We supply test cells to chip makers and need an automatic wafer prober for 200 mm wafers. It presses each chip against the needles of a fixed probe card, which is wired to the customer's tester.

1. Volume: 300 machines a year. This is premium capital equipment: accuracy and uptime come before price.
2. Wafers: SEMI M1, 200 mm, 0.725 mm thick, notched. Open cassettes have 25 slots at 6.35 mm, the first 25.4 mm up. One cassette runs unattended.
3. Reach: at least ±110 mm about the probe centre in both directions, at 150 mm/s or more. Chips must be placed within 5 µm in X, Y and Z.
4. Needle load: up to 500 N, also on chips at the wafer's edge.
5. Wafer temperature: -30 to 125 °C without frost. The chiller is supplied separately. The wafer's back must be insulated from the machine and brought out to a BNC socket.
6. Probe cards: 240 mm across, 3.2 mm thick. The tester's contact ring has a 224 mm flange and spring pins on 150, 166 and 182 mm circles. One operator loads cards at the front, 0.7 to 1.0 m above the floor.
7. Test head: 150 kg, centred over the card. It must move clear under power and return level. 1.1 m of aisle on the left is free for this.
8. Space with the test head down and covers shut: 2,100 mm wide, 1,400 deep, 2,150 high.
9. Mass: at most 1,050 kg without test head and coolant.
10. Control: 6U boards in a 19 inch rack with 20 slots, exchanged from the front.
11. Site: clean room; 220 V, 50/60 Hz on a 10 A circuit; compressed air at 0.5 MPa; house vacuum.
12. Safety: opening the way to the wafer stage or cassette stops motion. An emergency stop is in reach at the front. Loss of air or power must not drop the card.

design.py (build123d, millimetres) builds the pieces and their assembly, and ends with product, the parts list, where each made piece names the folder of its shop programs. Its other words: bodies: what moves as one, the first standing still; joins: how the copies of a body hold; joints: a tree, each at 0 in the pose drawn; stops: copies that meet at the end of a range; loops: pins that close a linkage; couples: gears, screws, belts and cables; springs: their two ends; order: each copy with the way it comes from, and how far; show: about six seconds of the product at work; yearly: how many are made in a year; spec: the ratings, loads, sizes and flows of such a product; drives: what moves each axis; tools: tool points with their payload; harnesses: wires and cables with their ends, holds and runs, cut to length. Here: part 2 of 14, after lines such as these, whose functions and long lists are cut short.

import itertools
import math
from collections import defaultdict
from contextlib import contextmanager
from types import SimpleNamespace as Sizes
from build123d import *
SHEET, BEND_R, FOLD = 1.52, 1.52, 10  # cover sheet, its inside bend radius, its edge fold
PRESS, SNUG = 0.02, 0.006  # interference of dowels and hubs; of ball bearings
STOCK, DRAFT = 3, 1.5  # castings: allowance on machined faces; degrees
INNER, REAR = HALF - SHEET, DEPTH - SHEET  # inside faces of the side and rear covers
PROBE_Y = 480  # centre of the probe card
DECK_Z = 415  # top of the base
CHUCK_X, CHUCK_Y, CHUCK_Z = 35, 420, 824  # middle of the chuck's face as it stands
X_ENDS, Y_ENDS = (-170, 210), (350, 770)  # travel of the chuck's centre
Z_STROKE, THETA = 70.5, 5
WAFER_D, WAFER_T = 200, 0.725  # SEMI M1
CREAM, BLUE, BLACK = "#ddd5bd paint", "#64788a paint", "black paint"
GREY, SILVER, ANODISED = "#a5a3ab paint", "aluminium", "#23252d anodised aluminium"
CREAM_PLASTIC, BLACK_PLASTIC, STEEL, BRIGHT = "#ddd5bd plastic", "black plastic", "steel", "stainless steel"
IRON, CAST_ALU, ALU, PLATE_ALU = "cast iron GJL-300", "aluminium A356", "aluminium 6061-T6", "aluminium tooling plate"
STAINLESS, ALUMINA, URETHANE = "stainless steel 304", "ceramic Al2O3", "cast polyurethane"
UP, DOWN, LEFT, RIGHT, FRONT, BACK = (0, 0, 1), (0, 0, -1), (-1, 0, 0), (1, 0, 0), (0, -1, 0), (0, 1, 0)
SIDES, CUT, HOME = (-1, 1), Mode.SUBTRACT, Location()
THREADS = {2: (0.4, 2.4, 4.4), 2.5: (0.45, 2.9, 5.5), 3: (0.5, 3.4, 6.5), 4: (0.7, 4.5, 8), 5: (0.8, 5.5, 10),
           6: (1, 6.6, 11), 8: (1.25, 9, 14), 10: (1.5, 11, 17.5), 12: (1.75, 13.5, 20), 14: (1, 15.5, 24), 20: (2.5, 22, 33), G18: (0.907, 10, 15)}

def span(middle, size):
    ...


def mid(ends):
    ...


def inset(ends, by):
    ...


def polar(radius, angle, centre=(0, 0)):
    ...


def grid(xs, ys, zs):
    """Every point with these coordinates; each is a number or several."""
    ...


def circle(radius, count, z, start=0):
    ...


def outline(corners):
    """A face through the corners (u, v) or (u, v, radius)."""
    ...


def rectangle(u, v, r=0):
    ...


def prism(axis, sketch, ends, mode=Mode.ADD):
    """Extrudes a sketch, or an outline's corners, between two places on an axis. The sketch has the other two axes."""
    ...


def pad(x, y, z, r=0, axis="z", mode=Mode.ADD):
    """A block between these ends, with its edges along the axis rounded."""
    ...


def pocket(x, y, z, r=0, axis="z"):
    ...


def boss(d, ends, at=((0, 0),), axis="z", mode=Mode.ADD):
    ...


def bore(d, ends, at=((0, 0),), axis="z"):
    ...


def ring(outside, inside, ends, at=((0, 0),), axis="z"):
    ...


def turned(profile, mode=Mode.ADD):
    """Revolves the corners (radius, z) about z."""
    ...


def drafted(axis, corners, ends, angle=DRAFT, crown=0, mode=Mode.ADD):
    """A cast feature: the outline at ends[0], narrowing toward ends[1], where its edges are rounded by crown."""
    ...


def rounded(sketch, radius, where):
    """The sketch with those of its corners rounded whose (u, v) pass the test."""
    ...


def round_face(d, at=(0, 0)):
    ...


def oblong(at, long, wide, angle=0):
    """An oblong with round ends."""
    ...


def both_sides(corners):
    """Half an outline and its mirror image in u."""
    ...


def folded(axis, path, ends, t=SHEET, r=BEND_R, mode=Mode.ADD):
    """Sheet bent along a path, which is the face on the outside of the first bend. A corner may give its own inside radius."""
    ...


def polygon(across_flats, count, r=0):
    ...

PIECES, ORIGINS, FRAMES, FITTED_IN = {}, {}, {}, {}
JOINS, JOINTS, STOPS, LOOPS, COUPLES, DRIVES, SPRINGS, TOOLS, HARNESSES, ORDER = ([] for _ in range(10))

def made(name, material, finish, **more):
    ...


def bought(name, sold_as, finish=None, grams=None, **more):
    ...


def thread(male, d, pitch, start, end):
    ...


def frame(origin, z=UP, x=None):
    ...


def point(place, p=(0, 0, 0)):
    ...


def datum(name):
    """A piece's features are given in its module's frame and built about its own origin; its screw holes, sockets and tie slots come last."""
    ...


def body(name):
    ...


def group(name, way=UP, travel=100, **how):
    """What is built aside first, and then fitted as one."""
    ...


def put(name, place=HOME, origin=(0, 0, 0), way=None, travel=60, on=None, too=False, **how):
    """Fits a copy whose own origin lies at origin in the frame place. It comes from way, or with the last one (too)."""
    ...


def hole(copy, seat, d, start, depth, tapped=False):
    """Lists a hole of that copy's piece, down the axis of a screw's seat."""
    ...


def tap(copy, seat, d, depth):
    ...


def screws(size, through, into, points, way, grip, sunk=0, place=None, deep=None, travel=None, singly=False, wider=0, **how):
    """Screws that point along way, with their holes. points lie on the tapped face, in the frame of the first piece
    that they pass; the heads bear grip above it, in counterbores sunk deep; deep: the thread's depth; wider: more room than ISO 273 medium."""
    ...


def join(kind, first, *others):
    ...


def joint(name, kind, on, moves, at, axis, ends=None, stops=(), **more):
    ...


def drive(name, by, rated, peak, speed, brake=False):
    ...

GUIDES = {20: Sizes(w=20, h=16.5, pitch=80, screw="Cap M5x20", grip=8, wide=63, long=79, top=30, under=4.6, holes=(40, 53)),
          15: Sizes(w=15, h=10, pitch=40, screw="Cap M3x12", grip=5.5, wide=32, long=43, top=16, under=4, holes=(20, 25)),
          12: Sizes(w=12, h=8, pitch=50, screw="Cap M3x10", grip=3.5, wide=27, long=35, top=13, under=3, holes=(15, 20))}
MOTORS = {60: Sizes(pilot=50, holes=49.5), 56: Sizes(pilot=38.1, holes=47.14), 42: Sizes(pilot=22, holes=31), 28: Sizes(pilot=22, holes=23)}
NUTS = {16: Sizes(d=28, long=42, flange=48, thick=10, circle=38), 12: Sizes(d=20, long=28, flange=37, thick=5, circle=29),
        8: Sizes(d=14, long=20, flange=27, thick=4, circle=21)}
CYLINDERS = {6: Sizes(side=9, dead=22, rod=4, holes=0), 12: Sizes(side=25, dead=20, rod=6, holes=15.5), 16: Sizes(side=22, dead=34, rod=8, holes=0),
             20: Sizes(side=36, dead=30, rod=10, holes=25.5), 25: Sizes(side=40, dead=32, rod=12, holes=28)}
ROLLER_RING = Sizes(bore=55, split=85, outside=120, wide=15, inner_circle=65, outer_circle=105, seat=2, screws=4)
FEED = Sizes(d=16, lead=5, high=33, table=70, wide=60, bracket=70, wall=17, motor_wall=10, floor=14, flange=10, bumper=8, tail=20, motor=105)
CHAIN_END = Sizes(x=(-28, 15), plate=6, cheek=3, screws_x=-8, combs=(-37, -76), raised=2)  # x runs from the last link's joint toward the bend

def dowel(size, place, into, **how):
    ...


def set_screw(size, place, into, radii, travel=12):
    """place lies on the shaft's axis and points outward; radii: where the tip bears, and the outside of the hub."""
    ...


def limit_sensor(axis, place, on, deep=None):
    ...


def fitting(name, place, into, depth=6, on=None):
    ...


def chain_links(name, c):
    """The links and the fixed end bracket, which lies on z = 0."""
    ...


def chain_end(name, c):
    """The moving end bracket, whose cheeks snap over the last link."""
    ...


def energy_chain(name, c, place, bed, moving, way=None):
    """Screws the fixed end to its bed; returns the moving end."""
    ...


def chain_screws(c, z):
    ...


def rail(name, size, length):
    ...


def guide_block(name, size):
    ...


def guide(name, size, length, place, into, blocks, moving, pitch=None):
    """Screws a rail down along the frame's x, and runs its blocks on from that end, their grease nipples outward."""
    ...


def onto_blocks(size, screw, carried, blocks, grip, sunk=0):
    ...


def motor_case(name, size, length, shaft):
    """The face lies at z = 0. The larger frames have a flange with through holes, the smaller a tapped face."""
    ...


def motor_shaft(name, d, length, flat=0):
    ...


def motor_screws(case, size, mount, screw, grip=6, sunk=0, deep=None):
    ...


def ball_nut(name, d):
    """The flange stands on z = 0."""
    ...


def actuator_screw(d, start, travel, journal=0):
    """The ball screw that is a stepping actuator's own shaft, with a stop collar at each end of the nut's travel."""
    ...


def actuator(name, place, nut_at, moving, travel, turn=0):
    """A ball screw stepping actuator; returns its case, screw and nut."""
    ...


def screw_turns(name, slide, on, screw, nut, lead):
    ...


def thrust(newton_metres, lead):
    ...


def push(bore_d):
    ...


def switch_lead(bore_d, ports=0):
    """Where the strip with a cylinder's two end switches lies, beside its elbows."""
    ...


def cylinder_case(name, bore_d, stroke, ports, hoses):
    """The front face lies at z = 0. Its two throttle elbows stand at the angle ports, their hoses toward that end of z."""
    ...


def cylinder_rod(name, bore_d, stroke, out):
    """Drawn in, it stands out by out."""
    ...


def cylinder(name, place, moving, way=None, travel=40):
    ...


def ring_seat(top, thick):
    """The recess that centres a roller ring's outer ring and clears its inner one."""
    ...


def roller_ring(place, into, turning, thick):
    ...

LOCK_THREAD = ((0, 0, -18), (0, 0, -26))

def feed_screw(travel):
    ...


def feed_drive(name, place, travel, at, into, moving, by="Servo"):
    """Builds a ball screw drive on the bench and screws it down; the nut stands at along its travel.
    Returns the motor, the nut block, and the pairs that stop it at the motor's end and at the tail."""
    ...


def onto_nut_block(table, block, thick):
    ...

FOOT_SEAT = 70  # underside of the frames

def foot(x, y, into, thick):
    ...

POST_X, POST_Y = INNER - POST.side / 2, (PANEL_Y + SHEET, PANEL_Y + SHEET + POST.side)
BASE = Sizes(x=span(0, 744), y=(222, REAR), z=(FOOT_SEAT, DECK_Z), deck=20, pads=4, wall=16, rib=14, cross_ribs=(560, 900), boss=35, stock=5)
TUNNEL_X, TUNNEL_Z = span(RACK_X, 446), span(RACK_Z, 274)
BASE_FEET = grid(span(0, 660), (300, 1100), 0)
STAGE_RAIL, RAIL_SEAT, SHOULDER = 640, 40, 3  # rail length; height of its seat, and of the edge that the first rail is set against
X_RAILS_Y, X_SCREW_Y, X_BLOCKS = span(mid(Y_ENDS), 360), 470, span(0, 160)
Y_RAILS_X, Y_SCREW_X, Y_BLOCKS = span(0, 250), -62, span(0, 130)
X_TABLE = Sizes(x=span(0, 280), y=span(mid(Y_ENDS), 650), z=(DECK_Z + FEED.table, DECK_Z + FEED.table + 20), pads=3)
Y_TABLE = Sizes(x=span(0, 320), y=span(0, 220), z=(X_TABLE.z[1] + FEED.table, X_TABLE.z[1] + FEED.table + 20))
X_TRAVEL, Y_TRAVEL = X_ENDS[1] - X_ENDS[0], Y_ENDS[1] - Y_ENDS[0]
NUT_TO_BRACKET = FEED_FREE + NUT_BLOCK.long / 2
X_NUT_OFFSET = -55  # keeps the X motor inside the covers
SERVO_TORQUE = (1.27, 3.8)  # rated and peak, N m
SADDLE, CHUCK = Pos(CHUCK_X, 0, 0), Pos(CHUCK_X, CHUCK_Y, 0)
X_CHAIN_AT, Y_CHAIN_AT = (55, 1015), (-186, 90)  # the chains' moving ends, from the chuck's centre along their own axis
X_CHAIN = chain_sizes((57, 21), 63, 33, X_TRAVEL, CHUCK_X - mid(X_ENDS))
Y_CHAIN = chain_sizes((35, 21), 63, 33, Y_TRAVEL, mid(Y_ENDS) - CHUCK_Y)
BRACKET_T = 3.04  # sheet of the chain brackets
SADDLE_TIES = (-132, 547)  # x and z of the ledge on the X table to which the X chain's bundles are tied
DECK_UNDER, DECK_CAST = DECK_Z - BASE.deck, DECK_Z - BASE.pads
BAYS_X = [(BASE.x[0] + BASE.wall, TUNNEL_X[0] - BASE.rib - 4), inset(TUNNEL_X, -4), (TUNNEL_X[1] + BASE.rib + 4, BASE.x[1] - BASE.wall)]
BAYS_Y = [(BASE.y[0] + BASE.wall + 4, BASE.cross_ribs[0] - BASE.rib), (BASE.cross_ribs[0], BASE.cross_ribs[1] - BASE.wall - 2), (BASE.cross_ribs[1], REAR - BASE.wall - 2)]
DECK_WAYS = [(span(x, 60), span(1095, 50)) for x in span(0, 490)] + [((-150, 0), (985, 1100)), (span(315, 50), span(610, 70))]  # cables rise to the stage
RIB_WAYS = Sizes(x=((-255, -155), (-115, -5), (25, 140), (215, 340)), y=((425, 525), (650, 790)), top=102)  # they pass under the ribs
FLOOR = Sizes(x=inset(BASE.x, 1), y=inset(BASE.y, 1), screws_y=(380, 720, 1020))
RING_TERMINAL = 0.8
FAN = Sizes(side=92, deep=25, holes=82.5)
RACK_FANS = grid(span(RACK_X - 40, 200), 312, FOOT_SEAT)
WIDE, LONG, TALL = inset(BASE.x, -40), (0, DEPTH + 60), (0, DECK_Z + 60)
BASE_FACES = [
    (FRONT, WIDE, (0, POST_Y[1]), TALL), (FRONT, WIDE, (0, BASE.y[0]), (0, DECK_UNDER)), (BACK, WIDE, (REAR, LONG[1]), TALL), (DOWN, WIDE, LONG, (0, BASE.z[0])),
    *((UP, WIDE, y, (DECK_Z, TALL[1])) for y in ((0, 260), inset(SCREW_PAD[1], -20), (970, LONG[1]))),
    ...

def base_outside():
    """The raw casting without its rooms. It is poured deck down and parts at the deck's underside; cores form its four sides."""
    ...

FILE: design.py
def base_rooms():
    """The bays, open toward the floor, and the windows between them and to the outside."""
    b, window_z, boss_top = BASE, (150, 340), BASE.z[0] + BASE.boss
    rooms = [*itertools.product(BAYS_X, BAYS_Y[:2]), (inset(b.x, b.wall), BAYS_Y[2])]
    bays = [outline(rectangle(x, y, 12)) for x, y in rooms]
    foot_bosses = [outline(rectangle(span(x, 100), span(y, 76), 10)) for x, y, _ in BASE_FEET]
    with BuildPart() as p:
        for x, y in rooms:  # their fillets meet in mitres
            upright, across, along = (pad(x, y, (boss_top, DECK_UNDER), r, axis, Mode.PRIVATE) for r, axis in ((12, "z"), (8, "x"), (8, "y")))
            add(upright & across & along)
        prism("z", Sketch(bays) - foot_bosses, (0, window_z[0]))
        for y in BAYS_Y[:2]:
            pad(WIDE, inset(y, 60), window_z, 30, "x")  # for the slings too
        pad(TUNNEL_X, (b.y[0] - 20, BAYS_Y[0][0] + 14), TUNNEL_Z, 4, "y")
        pad(inset(BAYS_X[2], 23), (b.y[0] - 20, BAYS_Y[1][0] + 14), window_z, 20, "y")
        pad(inset(TUNNEL_X, 70), (BAYS_Y[0][1] - 14, BAYS_Y[2][0] + 14), window_z, 30, "y")
        pad(inset(b.x, 42), (BAYS_Y[2][1] - 14, REAR + 20), (108, 385), 15, "y")  # mouth of the power bay
        for x in RIB_WAYS.x:
            for near, far in zip(BAYS_Y, BAYS_Y[1:]):
                pad(x, (near[1] - 14, far[0] + 14), (0, RIB_WAYS.top), 15, "y")
        for y in RIB_WAYS.y:
            pad((BAYS_X[1][1] - 14, BAYS_X[2][0] + 14), y, (0, RIB_WAYS.top), 15, "x")
        for x, y in DECK_WAYS:
            pad(x, y, (DECK_UNDER - 14, TALL[1]), 20)
    return p.part


@made("Base", IRON, BLACK)
def make_base():
    casting = base_outside() - base_rooms()
    with BuildPart() as p, datum("Base"):
        add(casting)
        for _, *room in BASE_FACES:
            pocket(*room)
    return p.part


def fan_guard(centre):
    """The slots in front of a fan."""
    return Sketch([oblong((centre[0], centre[1] + v), 2 * math.sqrt(44 ** 2 - v ** 2) // 1, 7) for v in range(-36, 37, 12)])


@made("Cable floor", "galvanised steel DX51D", "zinc steel")
def make_cable_floor():
    z = (FOOT_SEAT - SHEET, FOOT_SEAT)
    with BuildPart() as p, datum("Cable floor"):  # shuts the base from below and carries the harnesses
        pad(FLOOR.x, FLOOR.y, z)
        with Locations(BASE_FEET):
            pocket(span(0, 100), span(0, 110), z, 6)
        for centre in RACK_FANS:
            prism("z", fan_guard(centre), z, CUT)
    return p.part


def earth_screw(place, into, size="Button M4x8"):
    """It clamps a ring terminal on bare metal."""
    return screws(size, [], into, [(0, 0, 0)], DOWN, RING_TERMINAL, place=place)[0]


def fit_fan(place, into):
    fan = put("Fan", place)
    screws("Cap M3x30", fan, into, circle(FAN.holes / math.sqrt(2), 2, 0, 45), DOWN, FAN.deep)
    return fan


STAGE_GUIDE = f"linear guide 20 x {STAGE_RAIL}, two flanged blocks, preloaded"


@bought("Stage rail", STAGE_GUIDE, STEEL, 1470)
def make_stage_rail():
    return rail("Stage rail", 20, STAGE_RAIL)


@bought("Stage block", STAGE_GUIDE, STEEL, 460)
def make_stage_block():
    return guide_block("Stage block", 20)


SERVO = "AC servo motor 60 mm 200 V 400 W with encoder"
X_BALL_SCREW, Y_BALL_SCREW = (f"ground ball screw 16 x 5, travel {travel}" for travel in (X_TRAVEL, Y_TRAVEL))


@bought("Servo motor", SERVO, BLACK, 1240)
def make_servo_motor():
    return motor_case("Servo motor", 60, FEED.motor, 14)


@bought("Servo motor shaft", SERVO, STEEL, 58)
def make_servo_motor_shaft():
    return motor_shaft("Servo motor shaft", 14, 28)


@bought("X screw", X_BALL_SCREW, STEEL, 720, threads=[thread(True, 12, 1, *LOCK_THREAD)])
def make_x_screw():
    return feed_screw(X_TRAVEL)


@bought("X nut", X_BALL_SCREW, STEEL, 190)
def make_x_nut():
    return ball_nut("X nut", 16)


@bought("Y screw", Y_BALL_SCREW, STEEL, 780, threads=[thread(True, 12, 1, *LOCK_THREAD)])
def make_y_screw():
    return feed_screw(Y_TRAVEL)


@bought("Y nut", Y_BALL_SCREW, STEEL, 190)
def make_y_nut():
    return ball_nut("Y nut", 16)


def x_table_casting():
    """It is poured ribs down, and parts at the underside."""
    t = X_TABLE
    low, web, crest, half = t.z[0] - STOCK, t.z[1] - t.pads, t.z[1] + RAIL_SEAT + SHOULDER + STOCK, t.x[1] + 2
    with BuildPart() as p:
        drafted("z", rectangle(span(0, 2 * half), inset(t.y, -STOCK - 1), 6), (low, crest))
        prism("y", both_sides([(Y_RAILS_X[1] - 15, web, 4), (Y_RAILS_X[1] - 13, crest)]), inset(t.y, -10), CUT)
        drafted("z", rectangle(span(Y_SCREW_X, 70), (t.y[0] + 50, t.y[1] - 2), 6), (web, t.z[1] + STOCK), 10)
        fillet(p.faces().filter_by_position(Axis.Z, *span(web, 0.02))[0].inner_wires()[0].edges(), 3)
        drafted("z", rectangle(span(0, 64), inset(Y_ENDS, -35), 8), (t.z[1] + STOCK, low), 2, mode=CUT)  # way for the Z motor
    return p.part


@made("X table", CAST_ALU, BLACK)
def make_x_table():
    t, casting = X_TABLE, x_table_casting()
    x, y, seat = inset(t.x, -10), inset(t.y, -10), t.z[1] + RAIL_SEAT
    with BuildPart() as p, datum("X table"):
        add(casting)
        pad(x, (t.y[0], y[1]), (t.z[0], seat + SHOULDER), mode=Mode.INTERSECT)
        pocket((Y_RAILS_X[0] - GUIDES[20].w / 2, x[1]), y, (seat, seat + SHOULDER))
        pocket(span(Y_SCREW_X, 76), y, (t.z[1], seat))
    return p.part


@bought("X chain", X_CHAIN.sold, BLACK_PLASTIC, 330, material="PA6-GF30")
def make_x_chain():
    return chain_links("X chain", X_CHAIN)


@bought("X chain end", X_CHAIN.sold, SILVER, 70)
def make_x_chain_end():
    return chain_end("X chain end", X_CHAIN)


@bought("Y chain", Y_CHAIN.sold, BLACK_PLASTIC, 290, material="PA6-GF30")
def make_y_chain():
    return chain_links("Y chain", Y_CHAIN)


@bought("Y chain end", Y_CHAIN.sold, SILVER, 55)
def make_y_chain_end():
    return chain_end("Y chain end", Y_CHAIN)


@made("X tow arm", STAINLESS, BRIGHT)
def make_x_tow_arm():
    (x, y), rear, under, top = X_CHAIN_AT, X_TABLE.y[1], X_TABLE.z[0] - BRACKET_T, DECK_Z + X_CHAIN.top + CHAIN_END.plate
    with BuildPart() as p, datum("X tow arm"):
        folded("x", [(rear - 30, under), (rear + 45, under), (rear + 45, top), (y + X_CHAIN.wide / 2, top)], span(x + CHAIN_END.screws_x, 50), BRACKET_T, BRACKET_T)
    return p.part


@made("Y tow arm", STAINLESS, BRIGHT)
def make_y_tow_arm():
    (x, y), low, top, web = Y_CHAIN_AT, Y_TABLE.z[1], X_TABLE.z[0] + Y_CHAIN.top + CHAIN_END.plate, Y_TABLE.x[0] + 4
    with BuildPart() as p, datum("Y tow arm"):
        folded("y", [(Y_RAILS_X[0] + 8, low), (web, low), (web, top), (x - Y_CHAIN.wide / 2, top)], (50, y + 20), BRACKET_T, BRACKET_T)
    return p.part


@made("Glide tray", STAINLESS, BRIGHT)
def make_glide_tray():
    (left, right), under, (ledge_x, ledge_z) = span(Y_CHAIN_AT[0], 48), X_TABLE.z[0] - BRACKET_T, SADDLE_TIES
    edge, front, tail = X_TABLE.x[0] + 24, Y_ENDS[0] + Y_CHAIN_AT[1] - 20, span(X_CHAIN_AT[1], 60)
    with BuildPart() as p, datum("Glide tray"):
        prism("z", [(left, front, 4), (right, front, 4), (edge, front + 40, 10), (edge, front + 90, 10), (right, front + 130, 10), (right, X_RAILS_Y[1] + 20, 10),
                    (edge, X_RAILS_Y[1] + 70, 10), (edge, X_TABLE.y[1], 10), (right - 4, tail[0] - 40, 10), (right - 4, tail[1]), (left, tail[1], 4)], (under, X_TABLE.z[0]))
        folded("y", [(left + 10, under), (right + 8, under), (right + 8, ledge_z - BRACKET_T), (ledge_x + 9, ledge_z - BRACKET_T)], tail, BRACKET_T, BRACKET_T)
    return p.part


@made("Y table", ALU, ANODISED)
def make_y_table():
    t = Y_TABLE
    with BuildPart() as p, datum("Y table"):
        pad(t.x, t.y, t.z, 4)
        bore(MOTORS[56].pilot, t.z)
        prism("z", skirt_outline(RAM_SKIRT.r - 2, RAM.flats / 2 + GUIDES[15].h + 3, RAM_SKIRT.past + 4), t.z, CUT)  # the Z ram's skirt and rails dip through
    return p.part


base = put("Base", origin=(0, mid(BASE.y), DECK_UNDER))
with group("cable floor", DOWN, 40):
    floor = put("Cable floor", origin=(0, mid(FLOOR.y), FOOT_SEAT))
    rack_fans = [fit_fan(Pos(*place), floor) for place in RACK_FANS]
screws("Button M5x12", floor, base, grid(inset(BASE.x, BASE.wall / 2), FLOOR.screws_y, FOOT_SEAT), UP, SHEET)
for x, y, _ in BASE_FEET:
    foot(x, y, base, BASE.boss)
x_blocks = [block for y in X_RAILS_Y for block in guide(
    "Stage", 20, STAGE_RAIL, Pos(mid(X_ENDS), y, DECK_Z + RAIL_SEAT), base, [CHUCK_X + x - mid(X_ENDS) for x in X_BLOCKS], "x table")]
x_motor, x_nut_block, x_stops = feed_drive(
    "X", frame((X_ENDS[1] + X_NUT_OFFSET + NUT_TO_BRACKET, X_SCREW_Y, DECK_Z + FEED.high), LEFT, FRONT), X_TRAVEL, X_ENDS[1] - CHUCK_X, base, "x table")
joint("x axis", "slide", "frame", "x table", (CHUCK_X, X_RAILS_Y[0], X_TABLE.z[0]), RIGHT, [x - CHUCK_X for x in X_ENDS], x_stops[::-1])
drive("x axis", x_motor, *(thrust(t, FEED.lead) for t in SERVO_TORQUE), 200)
x_chain_end = energy_chain("X", X_CHAIN, Pos(mid(X_ENDS) + X_CHAIN_AT[0], X_CHAIN_AT[1], DECK_Z), base, "x table")
with body("x table"):
    with group("x table"):
        x_table = put("X table", SADDLE, (0, mid(X_TABLE.y), X_TABLE.z[0] - STOCK))
        glide_tray = put("Glide tray", SADDLE, (Y_CHAIN_AT[0], X_TABLE.y[1], X_TABLE.z[0] - BRACKET_T), DOWN)
        screws("Button M5x12", glide_tray, x_table, grid(X_TABLE.x[0] + 12, (Y_ENDS[0] + Y_CHAIN_AT[1] + 45, X_TABLE.y[1] - 15), X_TABLE.z[0]), UP, BRACKET_T)
        tow_x = X_CHAIN_AT[0] + CHAIN_END.screws_x
        tow_arm = put("X tow arm", SADDLE, (tow_x, X_TABLE.y[1], X_TABLE.z[0]), BACK)
        screws("Button M5x12", tow_arm, x_table, grid(span(tow_x, 30), X_TABLE.y[1] - 15, X_TABLE.z[0]), UP, BRACKET_T)
    onto_blocks(20, "Cap M6x20", x_table, x_blocks, 12, 8)
    onto_nut_block(x_table, x_nut_block, 20)
    y_blocks = [block for x in Y_RAILS_X for block in guide(
        "Stage", 20, STAGE_RAIL, SADDLE * frame((x, mid(Y_ENDS), X_TABLE.z[1] + RAIL_SEAT), UP, BACK), x_table, [CHUCK_Y + y - mid(Y_ENDS) for y in Y_BLOCKS], "y table")]
    y_motor, y_nut_block, y_stops = feed_drive(
        "Y", SADDLE * frame((Y_SCREW_X, Y_ENDS[1] + NUT_TO_BRACKET, X_TABLE.z[1] + FEED.high), FRONT, RIGHT), Y_TRAVEL, Y_ENDS[1] - CHUCK_Y, x_table, "y table")
joint("y axis", "slide", "x table", "y table", (CHUCK_X + Y_RAILS_X[0], CHUCK_Y, Y_TABLE.z[0]), BACK, [y - CHUCK_Y for y in Y_ENDS], y_stops[::-1])
drive("y axis", y_motor, *(thrust(t, FEED.lead) for t in SERVO_TORQUE), 200)
with body("x table"):
    screws("Button M4x8", tow_arm, x_chain_end, chain_screws(X_CHAIN, CHAIN_END.plate), DOWN, BRACKET_T, place=FRAMES[x_chain_end], deep=CHAIN_END.plate)
    y_chain_end = energy_chain("Y", Y_CHAIN, SADDLE * frame((Y_CHAIN_AT[0], mid(Y_ENDS) + Y_CHAIN_AT[1], X_TABLE.z[0]), UP, FRONT), glide_tray, "y table")

# ======================================================================== Z, theta and chuck
CHUCK_D = 205  # wafer chuck 200
CHUCK_TOP_Z = (CHUCK_Z - 10, CHUCK_Z)
INSULATOR_Z = (CHUCK_TOP_Z[0] - 3, CHUCK_TOP_Z[0])
HEATER_Z = (INSULATOR_Z[0] - 1, INSULATOR_Z[0])
SINK_Z = (HEATER_Z[0] - 12, HEATER_Z[0])
SINK_LID_Z = (SINK_Z[0] - 6, SINK_Z[0])
CHUCK_POST = Sizes(d=20, high=28, r=62)
THETA_PLATE_Z = (SINK_LID_Z[0] - CHUCK_POST.high - 13, SINK_LID_Z[0] - CHUCK_POST.high)
THETA_RING_Z = THETA_PLATE_Z[0] - ROLLER_RING.wide
Z_PLATE_Z = (THETA_RING_Z - 12, THETA_RING_Z + ROLLER_RING.seat)
RAM = Sizes(d=114, flats=110, z=(Y_TABLE.z[1] + 8, Z_PLATE_Z[0]), floor=23, hollow=50, spigot=(66, 2), screws_r=51)
Z_HOUSING = Sizes(seats=RAM.flats + 2 * GUIDES[15].top, inside=156, outside=178, z=(Y_TABLE.z[1], Z_PLATE_Z[0] - 6), flange=200, thick=14, pad=40)
SHORT_RAIL, Z_RAIL, Z_LEAD = 120, 175, 2
# Two rails at a right angle, so that the blocks of each find their place sideways before they are screwed tight.
Z_RAILS_AT, Z_BLOCKS_Z = (-90, 0), span(671.5, 60)
RAM_SKIRT = Sizes(r=44, z=(RAM.z[1] - Z_RAIL, RAM.z[0]), past=16)  # carries the rails down through the Y table
Z_NUT_AT = RAM.z[0] - NUTS[12].thick - Y_TABLE.z[0]
VACUUM_RINGS, COOLANT_RINGS, CHUCK_SCREW_R = (28, 46, 64, 80, 95), (40, 76), 88
COOLANT_PORTS_AT = [polar(r, angle) for r, angle in zip(COOLANT_RINGS, (195, 172))]  # in and out, opposite the channel that joins the rings
GALLERY = Sizes(d=3, x=(0.5 - CHUCK_D / 2, 3 - VACUUM_RINGS[0]), z=mid(CHUCK_TOP_Z) - 0.5, port=6)  # feeds the vacuum rings
WAVE_WASHER, HEATER_TAB = 0.5, Sizes(angle=155, r=118)
BUSH = Sizes(d=4.8, flange=8, thick=2, hole=5)  # insulates a screw of the chuck top, and keeps it 1 clear of heat sink and heater
BIAS_ANGLE = 168  # where the tester's lead is screwed to the chuck top
PINS = Sizes(d=3, r=18, stroke=25, z=(THETA_PLATE_Z[1] - 1.5, CHUCK_Z - 1), lifter=4, well=(48, 2))  # they hold the wafer 5.3 over the unload fork
WAFER_LIFT = PINS.z[1] + PINS.stroke - CHUCK_Z
PIN_PLACES = circle(PINS.r, 3, 0)
THETA_DRIVE = Sizes(pin_r=100, y=130, z=Z_PLATE_Z[1] + 28, motor_x=-50, travel=20, lead=1, rail=70, slide=26)
THETA_FORK_Z = (THETA_DRIVE.z + 16, THETA_DRIVE.z + 20)
THETA_JAWS = Sizes(x=(-THETA_DRIVE.slide / 2, 19), y=(THETA_DRIVE.pin_r - 8, THETA_DRIVE.pin_r + 13), z=(THETA_FORK_Z[1] - 12, THETA_FORK_Z[1]), gap=(-3, 3.5))
PLUNGER = Sizes(d=8, long=16, tip=1)  # its pin stands out so far as fitted
THETA_NUT_AT = -THETA_DRIVE.slide / 2 - NUTS[8].thick - THETA_DRIVE.motor_x
BENCH = Sizes(x=(33, 113), y=(-150, -108), z=(Z_PLATE_Z[1], CHUCK_Z - 12))  # needle cleaning stand
CAMERA = Sizes(x=(115, 155), y=(-150, -55), lens=(135, -132), lens_z=BENCH.z[1] + 1, focus=13)
# The target's cross lies in the lower camera's focal plane, 1.3 over the wafer. Z lifts that plane to the needle tips.
TARGET_Z, TARGET_AXIS_Z = CAMERA.lens_z + CAMERA.focus, BENCH.z[1] + CYLINDERS[6].side / 2
TARGET = Sizes(wide=12, thick=2, z=(2, 19), cross=16, top=TARGET_Z - TARGET_AXIS_Z)  # z runs along its cylinder
LOOP_BRACKET = Sizes(x=(Y_CHAIN_AT[0] - 22, -52), y=72, z=(Z_PLATE_Z[1], Z_PLATE_Z[1] + BRACKET_T))
TARGET_STROKE = 15
CLEANER = Sizes(x=(55, 93), d=30, play=0.2, z=(BENCH.z[1] - 10, CHUCK_Z + WAFER_T))  # pad and brush wear: each stands in a seat under a set screw
Z_ACTUATOR = "ball screw stepping actuator 56 mm 24 V with brake, 12 x 2"
THETA_ACTUATOR = "ball screw stepping actuator 42 mm 24 V, 8 x 1"
SHORT_GUIDE, THETA_GUIDE = f"miniature linear guide 15 x {SHORT_RAIL}", f"miniature linear guide 12 x {THETA_DRIVE.rail}"
Z_GUIDE = f"miniature linear guide 15 x {Z_RAIL}, two preloaded blocks"
PIN_CYLINDER, TARGET_CYLINDER = f"compact air cylinder 12 x {PINS.stroke} with two reed switches", f"non-rotating air cylinder 6 x {TARGET_STROKE}"
PIN_AIR, TARGET_AIR = (12, PINS.stroke, 180, 1), (6, TARGET_STROKE, 0, -1)  # bore, stroke, angle of the ports, way of the hoses


@bought("Z motor", Z_ACTUATOR, BLACK, 1050)
def make_z_motor():
    return motor_case("Z motor", 56, 82, 12)


@bought("Z screw", Z_ACTUATOR, STEEL, 130)
def make_z_screw():
    return actuator_screw(12, Z_NUT_AT, Z_STROKE)


@bought("Z nut", Z_ACTUATOR, STEEL, 70)
def make_z_nut():
    return ball_nut("Z nut", 12)


@bought("Z rail", Z_GUIDE, BRIGHT, 180)
def make_z_rail():
    return rail("Z rail", 15, Z_RAIL)


@bought("Z block", Z_GUIDE, STEEL, 60)
def make_z_block():
    return guide_block("Z block", 15)


@bought("Short rail", SHORT_GUIDE, BRIGHT, 125)
def make_short_rail():
    return rail("Short rail", 15, SHORT_RAIL)


@bought("Short block", SHORT_GUIDE, STEEL, 60)
def make_short_block():
    return guide_block("Short block", 15)


def z_housing_casting():
    """It parts at the flange's underside; a core forms the bore with its two pads."""
    h = Z_HOUSING
    low, top, shoulder, r = h.z[0] - STOCK, h.z[1] + STOCK, h.z[0] + h.thick, h.outside / 2
    pads = [Rot(0, 0, angle) * outline(rectangle((h.seats / 2 - STOCK, r), span(0, h.pad))) for angle in Z_RAILS_AT]
    with BuildPart() as p:
        drafted("z", rectangle(span(0, h.flange), span(0, h.flange), 14), (low, shoulder), 2, 2)
        turned([(0, low), (r + 7, low), (r + 7, shoulder), (r + 3, shoulder, 4), (r, top), (0, top)])
        prism("z", rounded(round_face(h.inside) - pads, 4, lambda x, y: math.hypot(x, y) > h.inside / 2 - 1), (low, top), CUT)
    return p.part


@made("Z housing", CAST_ALU, BLACK)
def make_z_housing():
    h, casting = Z_HOUSING, z_housing_casting()
    with BuildPart() as p, datum("Z housing"):
        add(casting)
        pad(span(0, h.flange), span(0, h.flange), h.z, mode=Mode.INTERSECT)
        with Locations([Rot(0, 0, angle) for angle in Z_RAILS_AT]):  # seats of the guide blocks
            pocket((0, h.seats / 2), span(0, h.pad + 2), h.z)
    return p.part


def skirt_outline(inside, outside, past):
    """The quarter of a ring that lies between the Z rails and runs so far past each."""
    sector = (round_face(2 * outside) - round_face(2 * inside)) & outline(rectangle((-past, 2 * outside), (-2 * outside, past)))
    return rounded(sector, 5, lambda x, y: min(abs(x + past), abs(y - past)) < 0.01)


@made("Z ram", ALU, ANODISED)
def make_z_ram():
    r, (low, top), (spigot, high), s = RAM.d / 2, RAM.z, RAM.spigot, RAM_SKIRT
    with BuildPart() as p, datum("Z ram"):
        turned([(NUTS[12].d / 2, low), (s.r, low), (s.r, s.z[0]), (r, s.z[0]), (r, top), (spigot / 2 - 0.02, top), (spigot / 2 - 0.02, top + high),
                (RAM.hollow / 2, top + high), (RAM.hollow / 2, low + RAM.floor), (NUTS[12].d / 2, low + RAM.floor)])
        pocket((-RAM.d, -s.past), span(0, 2 * RAM.d), s.z)
        pocket(span(0, 2 * RAM.d), (s.past, RAM.d), s.z)
        with Locations([Rot(0, 0, angle) for angle in Z_RAILS_AT]):  # seats of the rails
            pocket((RAM.flats / 2, RAM.d), span(0, RAM.d), (s.z[0], top))
    return p.part


@made("Z top plate", ALU, ANODISED)
def make_z_top_plate():
    rear, front, right = THETA_DRIVE.y + 24, BENCH.y[0], CAMERA.x[1]
    with BuildPart() as p, datum("Z top plate"):
        prism("z", [(-70, -70, 20), (BENCH.x[0] - 5, front, 5), (right, front), (right, CAMERA.y[1] + 5, 5), (70, 40, 30), (45, rear, 8), (-70, rear, 8)], Z_PLATE_Z)
        ring_seat(Z_PLATE_Z[1], Z_PLATE_Z[1] - Z_PLATE_Z[0])
        bore(RAM.spigot[0], Z_PLATE_Z)
    return p.part


@made("Loop bracket", STAINLESS, BRIGHT)
def make_loop_bracket():
    with BuildPart() as p, datum("Loop bracket"):  # carries the upper end of the loops that follow the Z stroke
        pad(LOOP_BRACKET.x, span(LOOP_BRACKET.y, 36), LOOP_BRACKET.z, 4)
    return p.part


@made("Theta plate", ALU, ANODISED)
def make_theta_plate():
    (low, top), d = THETA_PLATE_Z, 2 * CHUCK_POST.r + 26
    arm = outline([(10, 0), (10, THETA_DRIVE.pin_r + 8, 6), (-10, THETA_DRIVE.pin_r + 8, 6), (-10, 0)])
    with BuildPart() as p, datum("Theta plate"):
        prism("z", rounded(round_face(d) + arm, 10, lambda x, y: d / 4 < y < d / 2), (low + 1, top))
        boss(ROLLER_RING.split - 5, (low, top))
        boss(ROLLER_RING.bore - 0.04, (low - 2, low))  # centres in the roller ring
        bore(ROLLER_RING.bore - 7, (low - 2, low))
        bore(8, THETA_PLATE_Z)
        bore(PINS.well[0], (top - PINS.well[1], top))  # the pin lifter sinks into it
        bore(5, THETA_PLATE_Z, [*grid(-17.5, span(0, 7.8), 0), switch_lead(*PIN_AIR[::2])])  # for the pin cylinder's hoses and lead
        bore(6 - PRESS, THETA_PLATE_Z, [(0, THETA_DRIVE.pin_r)])
    return p.part


@made("Theta motor mount", ALU, ANODISED)
def make_theta_motor_mount():
    t = THETA_DRIVE
    with BuildPart() as p, datum("Theta motor mount"):
        pad((t.motor_x, t.motor_x + 10), span(t.y, 44), (Z_PLATE_Z[1], t.z + 22))
        bore(28, (t.motor_x, t.motor_x + 10), [(t.y, t.z)], "x")
    return p.part


@bought("Theta motor", THETA_ACTUATOR, BLACK, 280)
def make_theta_motor():
    return motor_case("Theta motor", 42, 38, 8)


@bought("Theta screw", THETA_ACTUATOR, STEEL, 35)
def make_theta_screw():
    return actuator_screw(8, THETA_NUT_AT - THETA_DRIVE.travel / 2, THETA_DRIVE.travel)


@bought("Theta nut", THETA_ACTUATOR, STEEL, 25)
def make_theta_nut():
    return ball_nut("Theta nut", 8)


@bought("Theta rail", THETA_GUIDE, STEEL, 45)
def make_theta_rail():
    return rail("Theta rail", 12, THETA_DRIVE.rail)


@bought("Theta block", THETA_GUIDE, STEEL, 35)
def make_theta_block():
    return guide_block("Theta block", 12)


@made("Theta slide", ALU, ANODISED)
def make_theta_slide():
    t = THETA_DRIVE
    with BuildPart() as p, datum("Theta slide"):
        pad(span(0, t.slide), span(t.y, 30), (Z_PLATE_Z[1] + GUIDES[12].top, THETA_FORK_Z[0]))
        bore(NUTS[8].d, span(0, t.slide), [(t.y, t.z)], "x")
    return p.part


@made("Theta fork", STAINLESS, BRIGHT)
def make_theta_fork():
    t, j = THETA_DRIVE, THETA_JAWS
    with BuildPart() as p, datum("Theta fork"):
        pad(j.x, (j.y[0], t.y + 14), j.z, 2)
        pocket(j.x, (j.y[1], t.y + 14), (j.z[0], THETA_FORK_Z[0]))
        pocket(j.gap, (t.pin_r - 15, t.pin_r + 8), j.z, 3)
    return p.part


@bought("Spring plunger", "spring plunger M8 x 16 with pin and locking patch, 60 N pressed in by 0.5", BRIGHT, 4, material="stainless steel 303",
        threads=[thread(True, PLUNGER.d, 1.25, (0, 0, PLUNGER.tip + PLUNGER.long), (0, 0, PLUNGER.tip))])
def make_spring_plunger():
    s = PLUNGER
    with BuildPart() as p:  # holds the chuck's drive pin against the fork's fixed jaw: 6 N m without play
        boss(s.d / 2, (0, s.tip))
        boss(s.d, (s.tip, s.tip + s.long))
        prism("z", polygon(s.d / 2, 6), (s.long - 2, s.tip + s.long), CUT)
    return p.part


@bought("Pin cylinder", PIN_CYLINDER, SILVER, 55)
def make_pin_cylinder():
    return cylinder_case("Pin cylinder", *PIN_AIR)


@bought("Pin rod", PIN_CYLINDER, STEEL, 12)
def make_pin_rod():
    return cylinder_rod("Pin rod", 12, PINS.stroke, PINS.z[0] - THETA_PLATE_Z[0])


@made("Pin lifter", STAINLESS, BRIGHT)
def make_pin_lifter():
    with BuildPart() as p, datum("Pin lifter"):
        prism("z", [(*polar(PINS.r + 8, angle), 4) for angle in range(0, 360, 120)], (0, PINS.lifter))
        bore(PINS.d, (0, PINS.lifter), PIN_PLACES)
    return p.part


@made("Lift pin", ALUMINA, "white ceramic")
def make_lift_pin():
    with BuildPart() as p:
        boss(PINS.d + PRESS, (0, PINS.z[1] - PINS.z[0]))
        chamfer(p.edges().filter_by(GeomType.CIRCLE), 0.3)
    return p.part


@made("Chuck post", ALUMINA, "white ceramic")
def make_chuck_post():
    with BuildPart() as p:
        ring(CHUCK_POST.d, THREADS[5][1], (0, CHUCK_POST.high))
    return p.part


@made("Heat sink lid", ALU, SILVER)
def make_heat_sink_lid():
    with BuildPart() as p, datum("Heat sink lid"):
        boss(CHUCK_D, SINK_LID_Z)
        bore(PINS.d + 1, SINK_LID_Z, PIN_PLACES)
        bore(8, SINK_LID_Z)  # for the head of the pin lifter's screw
    return p.part


@made("Heat sink", ALU, SILVER)
def make_heat_sink():
    channel = (SINK_Z[0], SINK_Z[0] + 6)
    with BuildPart() as p, datum("Heat sink"):
        boss(CHUCK_D, SINK_Z)
        for r in COOLANT_RINGS:
            turned(rectangle(span(r, 10), channel), CUT)
        pocket(COOLANT_RINGS, span(0, 10), channel)
        bore(PINS.d + 0.2, SINK_Z, PIN_PLACES)
    return p.part


@bought("Wave washer", "DIN137 M3")
def make_wave_washer():
    with BuildPart() as p:
        ring(7, 3.2, (0, WAVE_WASHER))
    return p.part


@made("Insulating bush", "PEEK", "#d8c99c plastic")
def make_insulating_bush():
    with BuildPart() as p:
        boss(BUSH.flange, (0, BUSH.thick))
        ring(BUSH.d, 3.2, (SINK_LID_Z[0] - SINK_LID_Z[1], BUSH.thick))
    return p.part


@bought("Chuck heater", "screened mica foil heater 220 V 600 W with Pt100 and thermal fuse", "brown plastic", 90)
def make_chuck_heater():
    with BuildPart() as p, datum("Chuck heater"):
        boss(CHUCK_D - 2, HEATER_Z)
        bore(PINS.d + 2, HEATER_Z, PIN_PLACES)
        with Locations(Rot(0, 0, HEATER_TAB.angle)):  # its cables are potted in a block outside the rim
            pad((CHUCK_D / 2 - 5, HEATER_TAB.r), span(0, 16), HEATER_Z)
            pad((CHUCK_D / 2 + 1, HEATER_TAB.r), span(0, 16), span(HEATER_Z[0] - 3, 12))
    return p.part


@made("Chuck insulator", "ceramic AlN", "grey ceramic")
def make_chuck_insulator():
    with BuildPart() as p, datum("Chuck insulator"):
        boss(CHUCK_D, INSULATOR_Z)
        bore(PINS.d + 2, INSULATOR_Z, PIN_PLACES)
    return p.part


@made("Chuck top", ALU, "gold")
def make_chuck_top():
    g = GALLERY
    with BuildPart() as p, datum("Chuck top"):
        boss(CHUCK_D, CHUCK_TOP_Z)
        pocket((-CHUCK_D, g.x[0]), span(0, CHUCK_D), CHUCK_TOP_Z)  # flat for the elbow's seal
        for r in VACUUM_RINGS:
            turned(rectangle(span(r, 1.8), (CHUCK_Z - 0.5, CHUCK_Z)), CUT)
        bore(g.d, g.x, [(0, g.z)], "x")
        bore(1.2, (g.z, CHUCK_Z), [(-r, 0) for r in VACUUM_RINGS])
        bore(PINS.d + 0.5, CHUCK_TOP_Z, PIN_PLACES)
    return p.part


@bought("Wafer", "silicon wafer 200", "#59606e polished steel", 53, material="crystal silicon", prop=True)
def make_wafer():
    with BuildPart() as p:
        boss(WAFER_D, (0, WAFER_T))
        prism("z", [(0, WAFER_D / 2 - 1), (2, WAFER_D / 2 + 1), (-2, WAFER_D / 2 + 1)], (0, WAFER_T), CUT)
    return p.part


@made("Cleaning stand", ALU, SILVER)
def make_cleaning_stand():
    with BuildPart() as p, datum("Cleaning stand"):
        pad(BENCH.x, BENCH.y, BENCH.z)
        pocket(inset(BENCH.x, 16), BENCH.y, (BENCH.z[0] - 10, BENCH.z[1] - 22), 10, "y")
        bore(CLEANER.d, (CLEANER.z[0], BENCH.z[1]), grid(CLEANER.x, mid(BENCH.y), 0))
    return p.part


@made("Cleaning pad", ALUMINA, "white ceramic")
def make_cleaning_pad():
    with BuildPart() as p:
        boss(CLEANER.d - CLEANER.play, (0, CLEANER.z[1] - CLEANER.z[0]))
    return p.part

@bought("Needle brush", "probe cleaning brush 30", BLACK_PLASTIC, 14, material="PA6")
def make_needle_brush():
    with BuildPart() as p:
        boss(CLEANER.d - CLEANER.play, (0, 16))
        boss(18, (0, CLEANER.z[1] - CLEANER.z[0]))
    return p.part


@bought("Lower camera", f"CCD camera 12 V 3 W with two-power optics and ring light, working distance {CAMERA.focus}", SILVER, 520)
def make_lower_camera():
    with BuildPart() as p, datum("Lower camera"):
        pad(CAMERA.x, CAMERA.y, BENCH.z, 3)
        ring(24, 14, (BENCH.z[1] - 3, CAMERA.lens_z), [CAMERA.lens])
    return p.part


@bought("Target cylinder", TARGET_CYLINDER, SILVER, 14)
def make_target_cylinder():
    return cylinder_case("Target cylinder", *TARGET_AIR)


@bought("Target rod", TARGET_CYLINDER, STEEL, 4)
def make_target_rod():
    with BuildPart() as p:
        add(cylinder_rod("Target rod", 6, TARGET_STROKE, 2))
        pad(span(0, TARGET.wide), (-2.5, TARGET.top - TARGET.thick), (TARGET.z[0], 8))  # end plate
    return p.part


@bought("Target", "glass reticle 12 x 17 x 2 with a chromium cross on its upper face", "clear", 1, material="glass")
def make_target():
    with BuildPart() as p:
        pad(span(0, TARGET.wide), (TARGET.top - TARGET.thick, TARGET.top), TARGET.z)
    return p.part


with body("y table"):
    with group("y table", travel=120):
        y_table = put("Y table", CHUCK, (0, 0, Y_TABLE.z[0]))
        z_motor, z_screw, z_nut = actuator("Z", CHUCK * Pos(0, 0, Y_TABLE.z[0]), Z_NUT_AT, "z ram", 140)
        motor_screws(z_motor, 56, y_table, "Cap M4x16")
    onto_blocks(20, "Cap M6x20", y_table, y_blocks, 12, 8)
    onto_nut_block(y_table, y_nut_block, 20)
    tow_arm = put("Y tow arm", CHUCK, (Y_TABLE.x[0], Y_TABLE.y[1], Y_TABLE.z[1]))
    screws("Button M5x12", tow_arm, y_table, grid(Y_RAILS_X[0] - 3, (62, 100), Y_TABLE.z[1]), DOWN, BRACKET_T)
    screws("Button M4x8", tow_arm, y_chain_end, chain_screws(Y_CHAIN, CHAIN_END.plate), DOWN, BRACKET_T, place=FRAMES[y_chain_end], deep=CHAIN_END.plate)
    limit_sensor("Z", CHUCK * frame((6, 40, Y_TABLE.z[1]), UP, RIGHT), y_table)  # under the ram
    z_housing = put("Z housing", CHUCK, (0, 0, Z_HOUSING.z[0] - STOCK), travel=130)
    screws("Cap M8x25", z_housing, y_table, grid(span(0, 160), span(0, 160), Y_TABLE.z[1]), DOWN, Z_HOUSING.thick - 2, 2, deep=20)
with body("z ram"):
    with group("z ram", travel=190):
        ram = put("Z ram", CHUCK, (0, 0, RAM.z[0]))
        rail_z, z_blocks = RAM.z[1] - Z_RAIL / 2, []
        for angle in Z_RAILS_AT:
            z_blocks += guide("Z", 15, Z_RAIL, CHUCK * Rot(0, 0, angle) * frame((RAM.flats / 2, 0, rail_z), RIGHT, UP), ram, [z - rail_z for z in Z_BLOCKS_Z], "y table", 50)
    screws("Cap M4x30", ram, z_nut, circle(NUTS[12].circle / 2, 4, RAM.z[0], 45), DOWN, RAM.floor, deep=NUTS[12].thick)
with body("y table"):
    onto_blocks(15, "Cap M3x12", z_housing, z_blocks, 8, 12)
with body("z ram"):
    t = THETA_DRIVE
    with group("z top plate"):
        z_plate = put("Z top plate", CHUCK, (0, 0, Z_PLATE_Z[0]))
        loop_bracket = put("Loop bracket", CHUCK, (LOOP_BRACKET.x[1], LOOP_BRACKET.y, Z_PLATE_Z[1]))
        screws("Button M4x10", loop_bracket, z_plate, grid(LOOP_BRACKET.x[1] - 9, span(LOOP_BRACKET.y, 20), Z_PLATE_Z[1]), DOWN, BRACKET_T)
        theta_blocks = guide("Theta", 12, t.rail, CHUCK * Pos(0, t.y, Z_PLATE_Z[1]), z_plate, [0], "theta fork")
        with body("theta fork"):
            theta_slide = put("Theta slide", CHUCK, (0, t.y, t.z))
            onto_blocks(12, "Cap M3x30", theta_slide, theta_blocks, 26, 5)
        with group("theta drive", LEFT, 60):
            theta_mount = put("Theta motor mount", CHUCK, (t.motor_x, t.y, t.z))
            theta_motor, theta_screw, theta_nut = actuator("Theta", CHUCK * frame((t.motor_x, t.y, t.z), RIGHT), THETA_NUT_AT, "theta fork", 80, 90)
            motor_screws(theta_motor, 42, theta_mount, "Cap M3x10", 6, 4)
        screws("Cap M4x16", z_plate, theta_mount, grid(t.motor_x + 5, span(t.y, 18), Z_PLATE_Z[1]), UP, 9, 5)
        limit_sensor("Theta", CHUCK * frame((0, t.pin_r, Z_PLATE_Z[1]), UP, LEFT), z_plate)  # under the drive pin
        with body("theta fork"):
            screws("Cap M3x30", theta_slide, theta_nut, grid(-t.slide / 2, t.y, span(t.z, NUTS[8].circle)), LEFT, t.slide, deep=NUTS[8].thick)
        stand = put("Cleaning stand", CHUCK, (mid(BENCH.x), mid(BENCH.y), BENCH.z[0]))
        screws("Cap M4x16", z_plate, stand, grid(inset(BENCH.x, 8), mid(BENCH.y), Z_PLATE_Z[1]), UP, 9, 5)
        for name, x in zip(("Cleaning pad", "Needle brush"), CLEANER.x):
            put(name, CHUCK * Pos(x, mid(BENCH.y), CLEANER.z[0]))
            set_screw("M5x6", CHUCK * frame((x, mid(BENCH.y), mid((CLEANER.z[0], BENCH.z[1]))), FRONT), stand, ((CLEANER.d - CLEANER.play) / 2, mid(BENCH.y) - BENCH.y[0]))
        camera = put("Lower camera", CHUCK, (*CAMERA.lens, BENCH.z[0]))
        screws("Cap M4x16", z_plate, camera, grid(mid(CAMERA.x), inset(CAMERA.y, 12), Z_PLATE_Z[1]), UP, 9, 5)
        target_at = CHUCK * frame((CAMERA.lens[0], CAMERA.lens[1] + TARGET_STROKE + TARGET.cross, TARGET_AXIS_Z), FRONT)
        target_cylinder = cylinder("Target", target_at, "target", UP)
        screws("Cap M2x10", target_cylinder[0], camera, grid((-2.3, 2.3), -CYLINDERS[6].side / 2, -33), FRONT, 7, 2)
        join("glue", put("Target", target_at, way=UP, on="target"), target_cylinder[1])
    screws("Cap M5x16", z_plate, ram, circle(RAM.screws_r, 4, RAM.z[1], 45), DOWN, 6, 8)
    theta_ring = roller_ring(CHUCK * Pos(0, 0, THETA_RING_Z), z_plate, "chuck", Z_PLATE_Z[1] - Z_PLATE_Z[0])
with body("chuck"):
    with group("theta plate"):
        theta_plate = put("Theta plate", CHUCK, (0, 0, THETA_PLATE_Z[0]))
        dowel("6x40", CHUCK * Pos(0, t.pin_r, THETA_FORK_Z[1] - 40), theta_plate)
        pin_cylinder = cylinder("Pin", CHUCK * Pos(0, 0, THETA_PLATE_Z[0]), "lift pins")
        screws("Cap M4x12", theta_plate, pin_cylinder[0], circle(CYLINDERS[12].holes / math.sqrt(2), 2, THETA_PLATE_Z[0], 45), DOWN, 6, 5)
        with body("lift pins"):
            lifter = put("Pin lifter", CHUCK * Pos(0, 0, PINS.z[0]))
            screws("Button M3x10", lifter, pin_cylinder[1], [(0, 0, 0)], DOWN, PINS.lifter)
            for x, y, _ in PIN_PLACES:
                join("press", put("Lift pin", CHUCK * Pos(x, y, PINS.z[0])), lifter)
    screws("Cap M5x16", theta_plate, theta_ring, circle(ROLLER_RING.inner_circle / 2, ROLLER_RING.screws, THETA_PLATE_Z[0]), DOWN, 7, 6, deep=ROLLER_RING.wide)
    with body("theta fork"):
        theta_fork = put("Theta fork", CHUCK, (0, t.y, THETA_FORK_Z[0]))
        screws("Cap M3x10", theta_fork, theta_slide, grid(0, span(t.y, 18), THETA_FORK_Z[0]), DOWN, 4)
        plunger_at = CHUCK * frame((-THETA_JAWS.gap[0], t.pin_r, mid(THETA_JAWS.z)), RIGHT)
        tap(theta_fork, plunger_at * Pos(0, 0, THETA_JAWS.x[1] + THETA_JAWS.gap[0]), PLUNGER.d, THETA_JAWS.x[1] - THETA_JAWS.gap[1])
        put("Spring plunger", plunger_at, travel=20)
    for x, y, z in circle(CHUCK_POST.r, 3, THETA_PLATE_Z[1], 30):
        put("Chuck post", CHUCK * Pos(x, y, z))
    with group("heat sink"):
        sink_lid = put("Heat sink lid", CHUCK, (0, 0, SINK_LID_Z[0]))
        sink = join("braze", put("Heat sink", CHUCK, (0, 0, SINK_Z[0])), sink_lid)
        coolant_elbows = [fitting("Coolant elbow", CHUCK * frame((x, y, SINK_LID_Z[0]), DOWN, LEFT), sink_lid) for x, y in COOLANT_PORTS_AT]
    screws("Cap M5x50", [sink, sink_lid], theta_plate, circle(CHUCK_POST.r, 3, THETA_PLATE_Z[1], 30), DOWN, CHUCK_POST.high + 12, 6, deep=12)
    chuck_stack = [put(name, CHUCK, (0, 0, z[0])) for name, z in (("Chuck heater", HEATER_Z), ("Chuck insulator", INSULATOR_Z), ("Chuck top", CHUCK_TOP_Z))]
    for x, y, z in circle(CHUCK_SCREW_R, 6, CHUCK_TOP_Z[0], 10):  # the washers let the stack grow with heat
        seat, aside = CHUCK * frame((x, y, SINK_LID_Z[0]), DOWN), [(0.3 * x, 0.3 * y, 0), (0, 0, 120)]
        for copy, layer in zip((sink_lid, sink, *chuck_stack), (SINK_LID_Z, SINK_Z, HEATER_Z, INSULATOR_Z)):
            hole(copy, seat, BUSH.hole, layer[0] - SINK_LID_Z[0], layer[1] - layer[0])
        put("Insulating bush", seat, path=[(0, 0, -22), *aside])
        put("Wave washer", seat * Pos(0, 0, BUSH.thick), path=[(0, 0, -3), *aside])
        screws("Cap M3x30", [], chuck_stack[2], [(x, y, z)], UP, z - SINK_LID_Z[0] + BUSH.thick + WAVE_WASHER, place=CHUCK, path=[(0, 0, -31), *aside])
    bias_screw = earth_screw(CHUCK * Rot(0, 0, BIAS_ANGLE) * frame((CHUCK_D / 2, 0, GALLERY.z), RIGHT), chuck_stack[2])
    chuck_elbow = fitting("Hot elbow", CHUCK * frame((GALLERY.x[0], 0, GALLERY.z), LEFT, FRONT), chuck_stack[2], GALLERY.port)
put("Wafer", CHUCK * Pos(0, 0, CHUCK_Z), on="wafer", travel=20)
joint("wafer", "slide", "chuck", "wafer", (CHUCK_X, CHUCK_Y, CHUCK_Z), UP, [0, WAFER_LIFT], loose=True)
joint("z axis", "slide", "y table", "z ram", (CHUCK_X, CHUCK_Y, Z_BLOCKS_Z[1]), UP, [0, Z_STROKE], [[z_nut, z_screw]] * 2, after={"wafer": 0})
screw_turns("z screw", "z axis", "y table", z_screw, z_nut, Z_LEAD)
drive("z axis", [z_motor, z_screw], thrust(0.7, Z_LEAD), thrust(1.1, Z_LEAD), 30, brake=True)
joint("theta", "hinge", "z ram", "chuck", (CHUCK_X, CHUCK_Y, THETA_RING_Z + ROLLER_RING.wide / 2), UP, [-THETA, THETA])
joint("theta slide", "slide", "z ram", "theta fork", point(CHUCK, (0, t.y, t.z)), RIGHT)
LOOPS.append({"between": ["theta fork", "chuck"], "type": "slot", "at": point(CHUCK, (0, t.pin_r, t.z + 7)), "axis": UP, "along": BACK})
screw_turns("theta screw", "theta slide", "z ram", theta_screw, theta_nut, t.lead)
drive("theta", [theta_motor, theta_screw], *(thrust(torque, t.lead) * t.pin_r / 1000 for torque in (0.1, 0.2)), 10)
joint("lift pins", "slide", "chuck", "lift pins", (CHUCK_X, CHUCK_Y, THETA_PLATE_Z[0]), UP, [0, PINS.stroke], [pin_cylinder] * 2, after={"wafer": WAFER_LIFT})
drive("lift pins", pin_cylinder, push(12), push(12), 40)
joint("target", "slide", "z ram", "target", point(target_at), FRONT, [0, TARGET_STROKE], [target_cylinder] * 2)
drive("target", target_cylinder, push(6), push(6), 60)
TOOLS.append({"on": chuck_stack[-1], "at": (CHUCK_X, CHUCK_Y, CHUCK_Z), "payload_kg": 60})  # the needles' load
CHUCK_PARKED = {"x axis": X_ENDS[1] - 20 - CHUCK_X, "y axis": Y_ENDS[1] - 5 - CHUCK_Y}


# ======================================================================== columns and card changer
COLUMN = Sizes(wide=80, deep=50, ledge=100, foot=20, ledge_z=(822, 852), boss_z=(500, 837), pad_z=(660, 735), pockets=((530, 645), (750, 800)))
COLUMN_X = BASE.x[1] - COLUMN.wide / 2
COLUMNS_Y = (POST_Y[1] + COLUMN.ledge / 2, BASE.y[1] - COLUMN.ledge / 2)
# The tray is drawn hanging, in a frame at the middle of its opening.
TRAY_AT = (-168, 2, 623)
TRAY = Sizes(thick=8, opening=181, half=151, top=208, bottom=-156, neck=(-102, 83), pin_r=162, pin_angle=35, pad=5)
TRAY_PIVOT = (22, 185)  # behind the tray's face; above the opening's centre
TRAY_BARS_X, TRAY_BAR = (-94, 75), Sizes(wide=16, y=(TRAY.thick, 30), z=(132, TRAY.top), screws_z=(144, 172, 199))
TRAY_PINS = [polar(TRAY.pin_r, TRAY.pin_angle + a) for a in (0, 180)]
TRAY_RESTS = [(-56, 95), (56, -95)]  # across the pins' line: the card holder stands on four points
TRAY_CLIP_SCREWS = [*grid(19, 0, (183, 199)), (-56, 0, 144)]  # take the clips of the holder sensors' leads
LOCK = Sizes(y=18, z=161, d=6, stroke=12, window=((-16, 38), (116, 145)), tab=(0, 26), spring=(34, 67))
LOCK_SPRING = Sizes(d=8.5, wire=0.7, coils=14, free=45)
TRAY_FIT = LOCK.d + 0.03  # reamed pivot and lock holes: the raised tray droops 0.7 at the holder's far fins
EARS_X = ((TRAY.neck[0] - 10.2, TRAY.neck[0] - 0.2), (TRAY.neck[1] + 0.2, TRAY.neck[1] + 24))
CARRIAGE = Sizes(y=(47, 55), z=(126, 200), block_z=162)
LIFT_PLATE = Sizes(x=(-98, 110), y=(CARRIAGE.y[1] + GUIDES[15].top, CARRIAGE.y[1] + GUIDES[15].top + 12), z=(121, 260), rails_x=(-69, 75))
TRAY_SENSORS_Z = (133, 164, 195)
SWING_ARM_Z, TONGUE_Z, LIFT_ROD_Y = (LIFT_PLATE.z[0], LIFT_PLATE.z[0] + 15), (142, 154), 112
LIFT, SWING = 62, 110
HANGING, TRAY_IN = Pos(*TRAY_AT), {**CHUCK_PARKED, "tray": 90, "changer swing": SWING}
# The shaft stands where the swing carries the raised tray's opening under the probe centre.
RAISED_Y = TRAY_PIVOT[0] - TRAY_PIVOT[1]
CHORD = Vector(-TRAY_AT[0], PROBE_Y - TRAY_AT[1] - RAISED_Y)
SWING_AT = [round(v, 2) for v in Vector(0, RAISED_Y) + CHORD / 2 + Vector(-CHORD.Y, CHORD.X) / (2 * math.tan(math.radians(SWING / 2)))][:2]
SWING_UNIT = Pos(TRAY_AT[0] + SWING_AT[0], TRAY_AT[1] + SWING_AT[1], TRAY_AT[2] + SWING_ARM_Z[0])  # top of the shaft
SWING_GEAR = Sizes(module=1.5, teeth=24, z=(-109, -95), hub=-83, hub_d=32, rack=(-14, 49.5), back=14)
SWING_R = SWING_GEAR.module * SWING_GEAR.teeth / 2
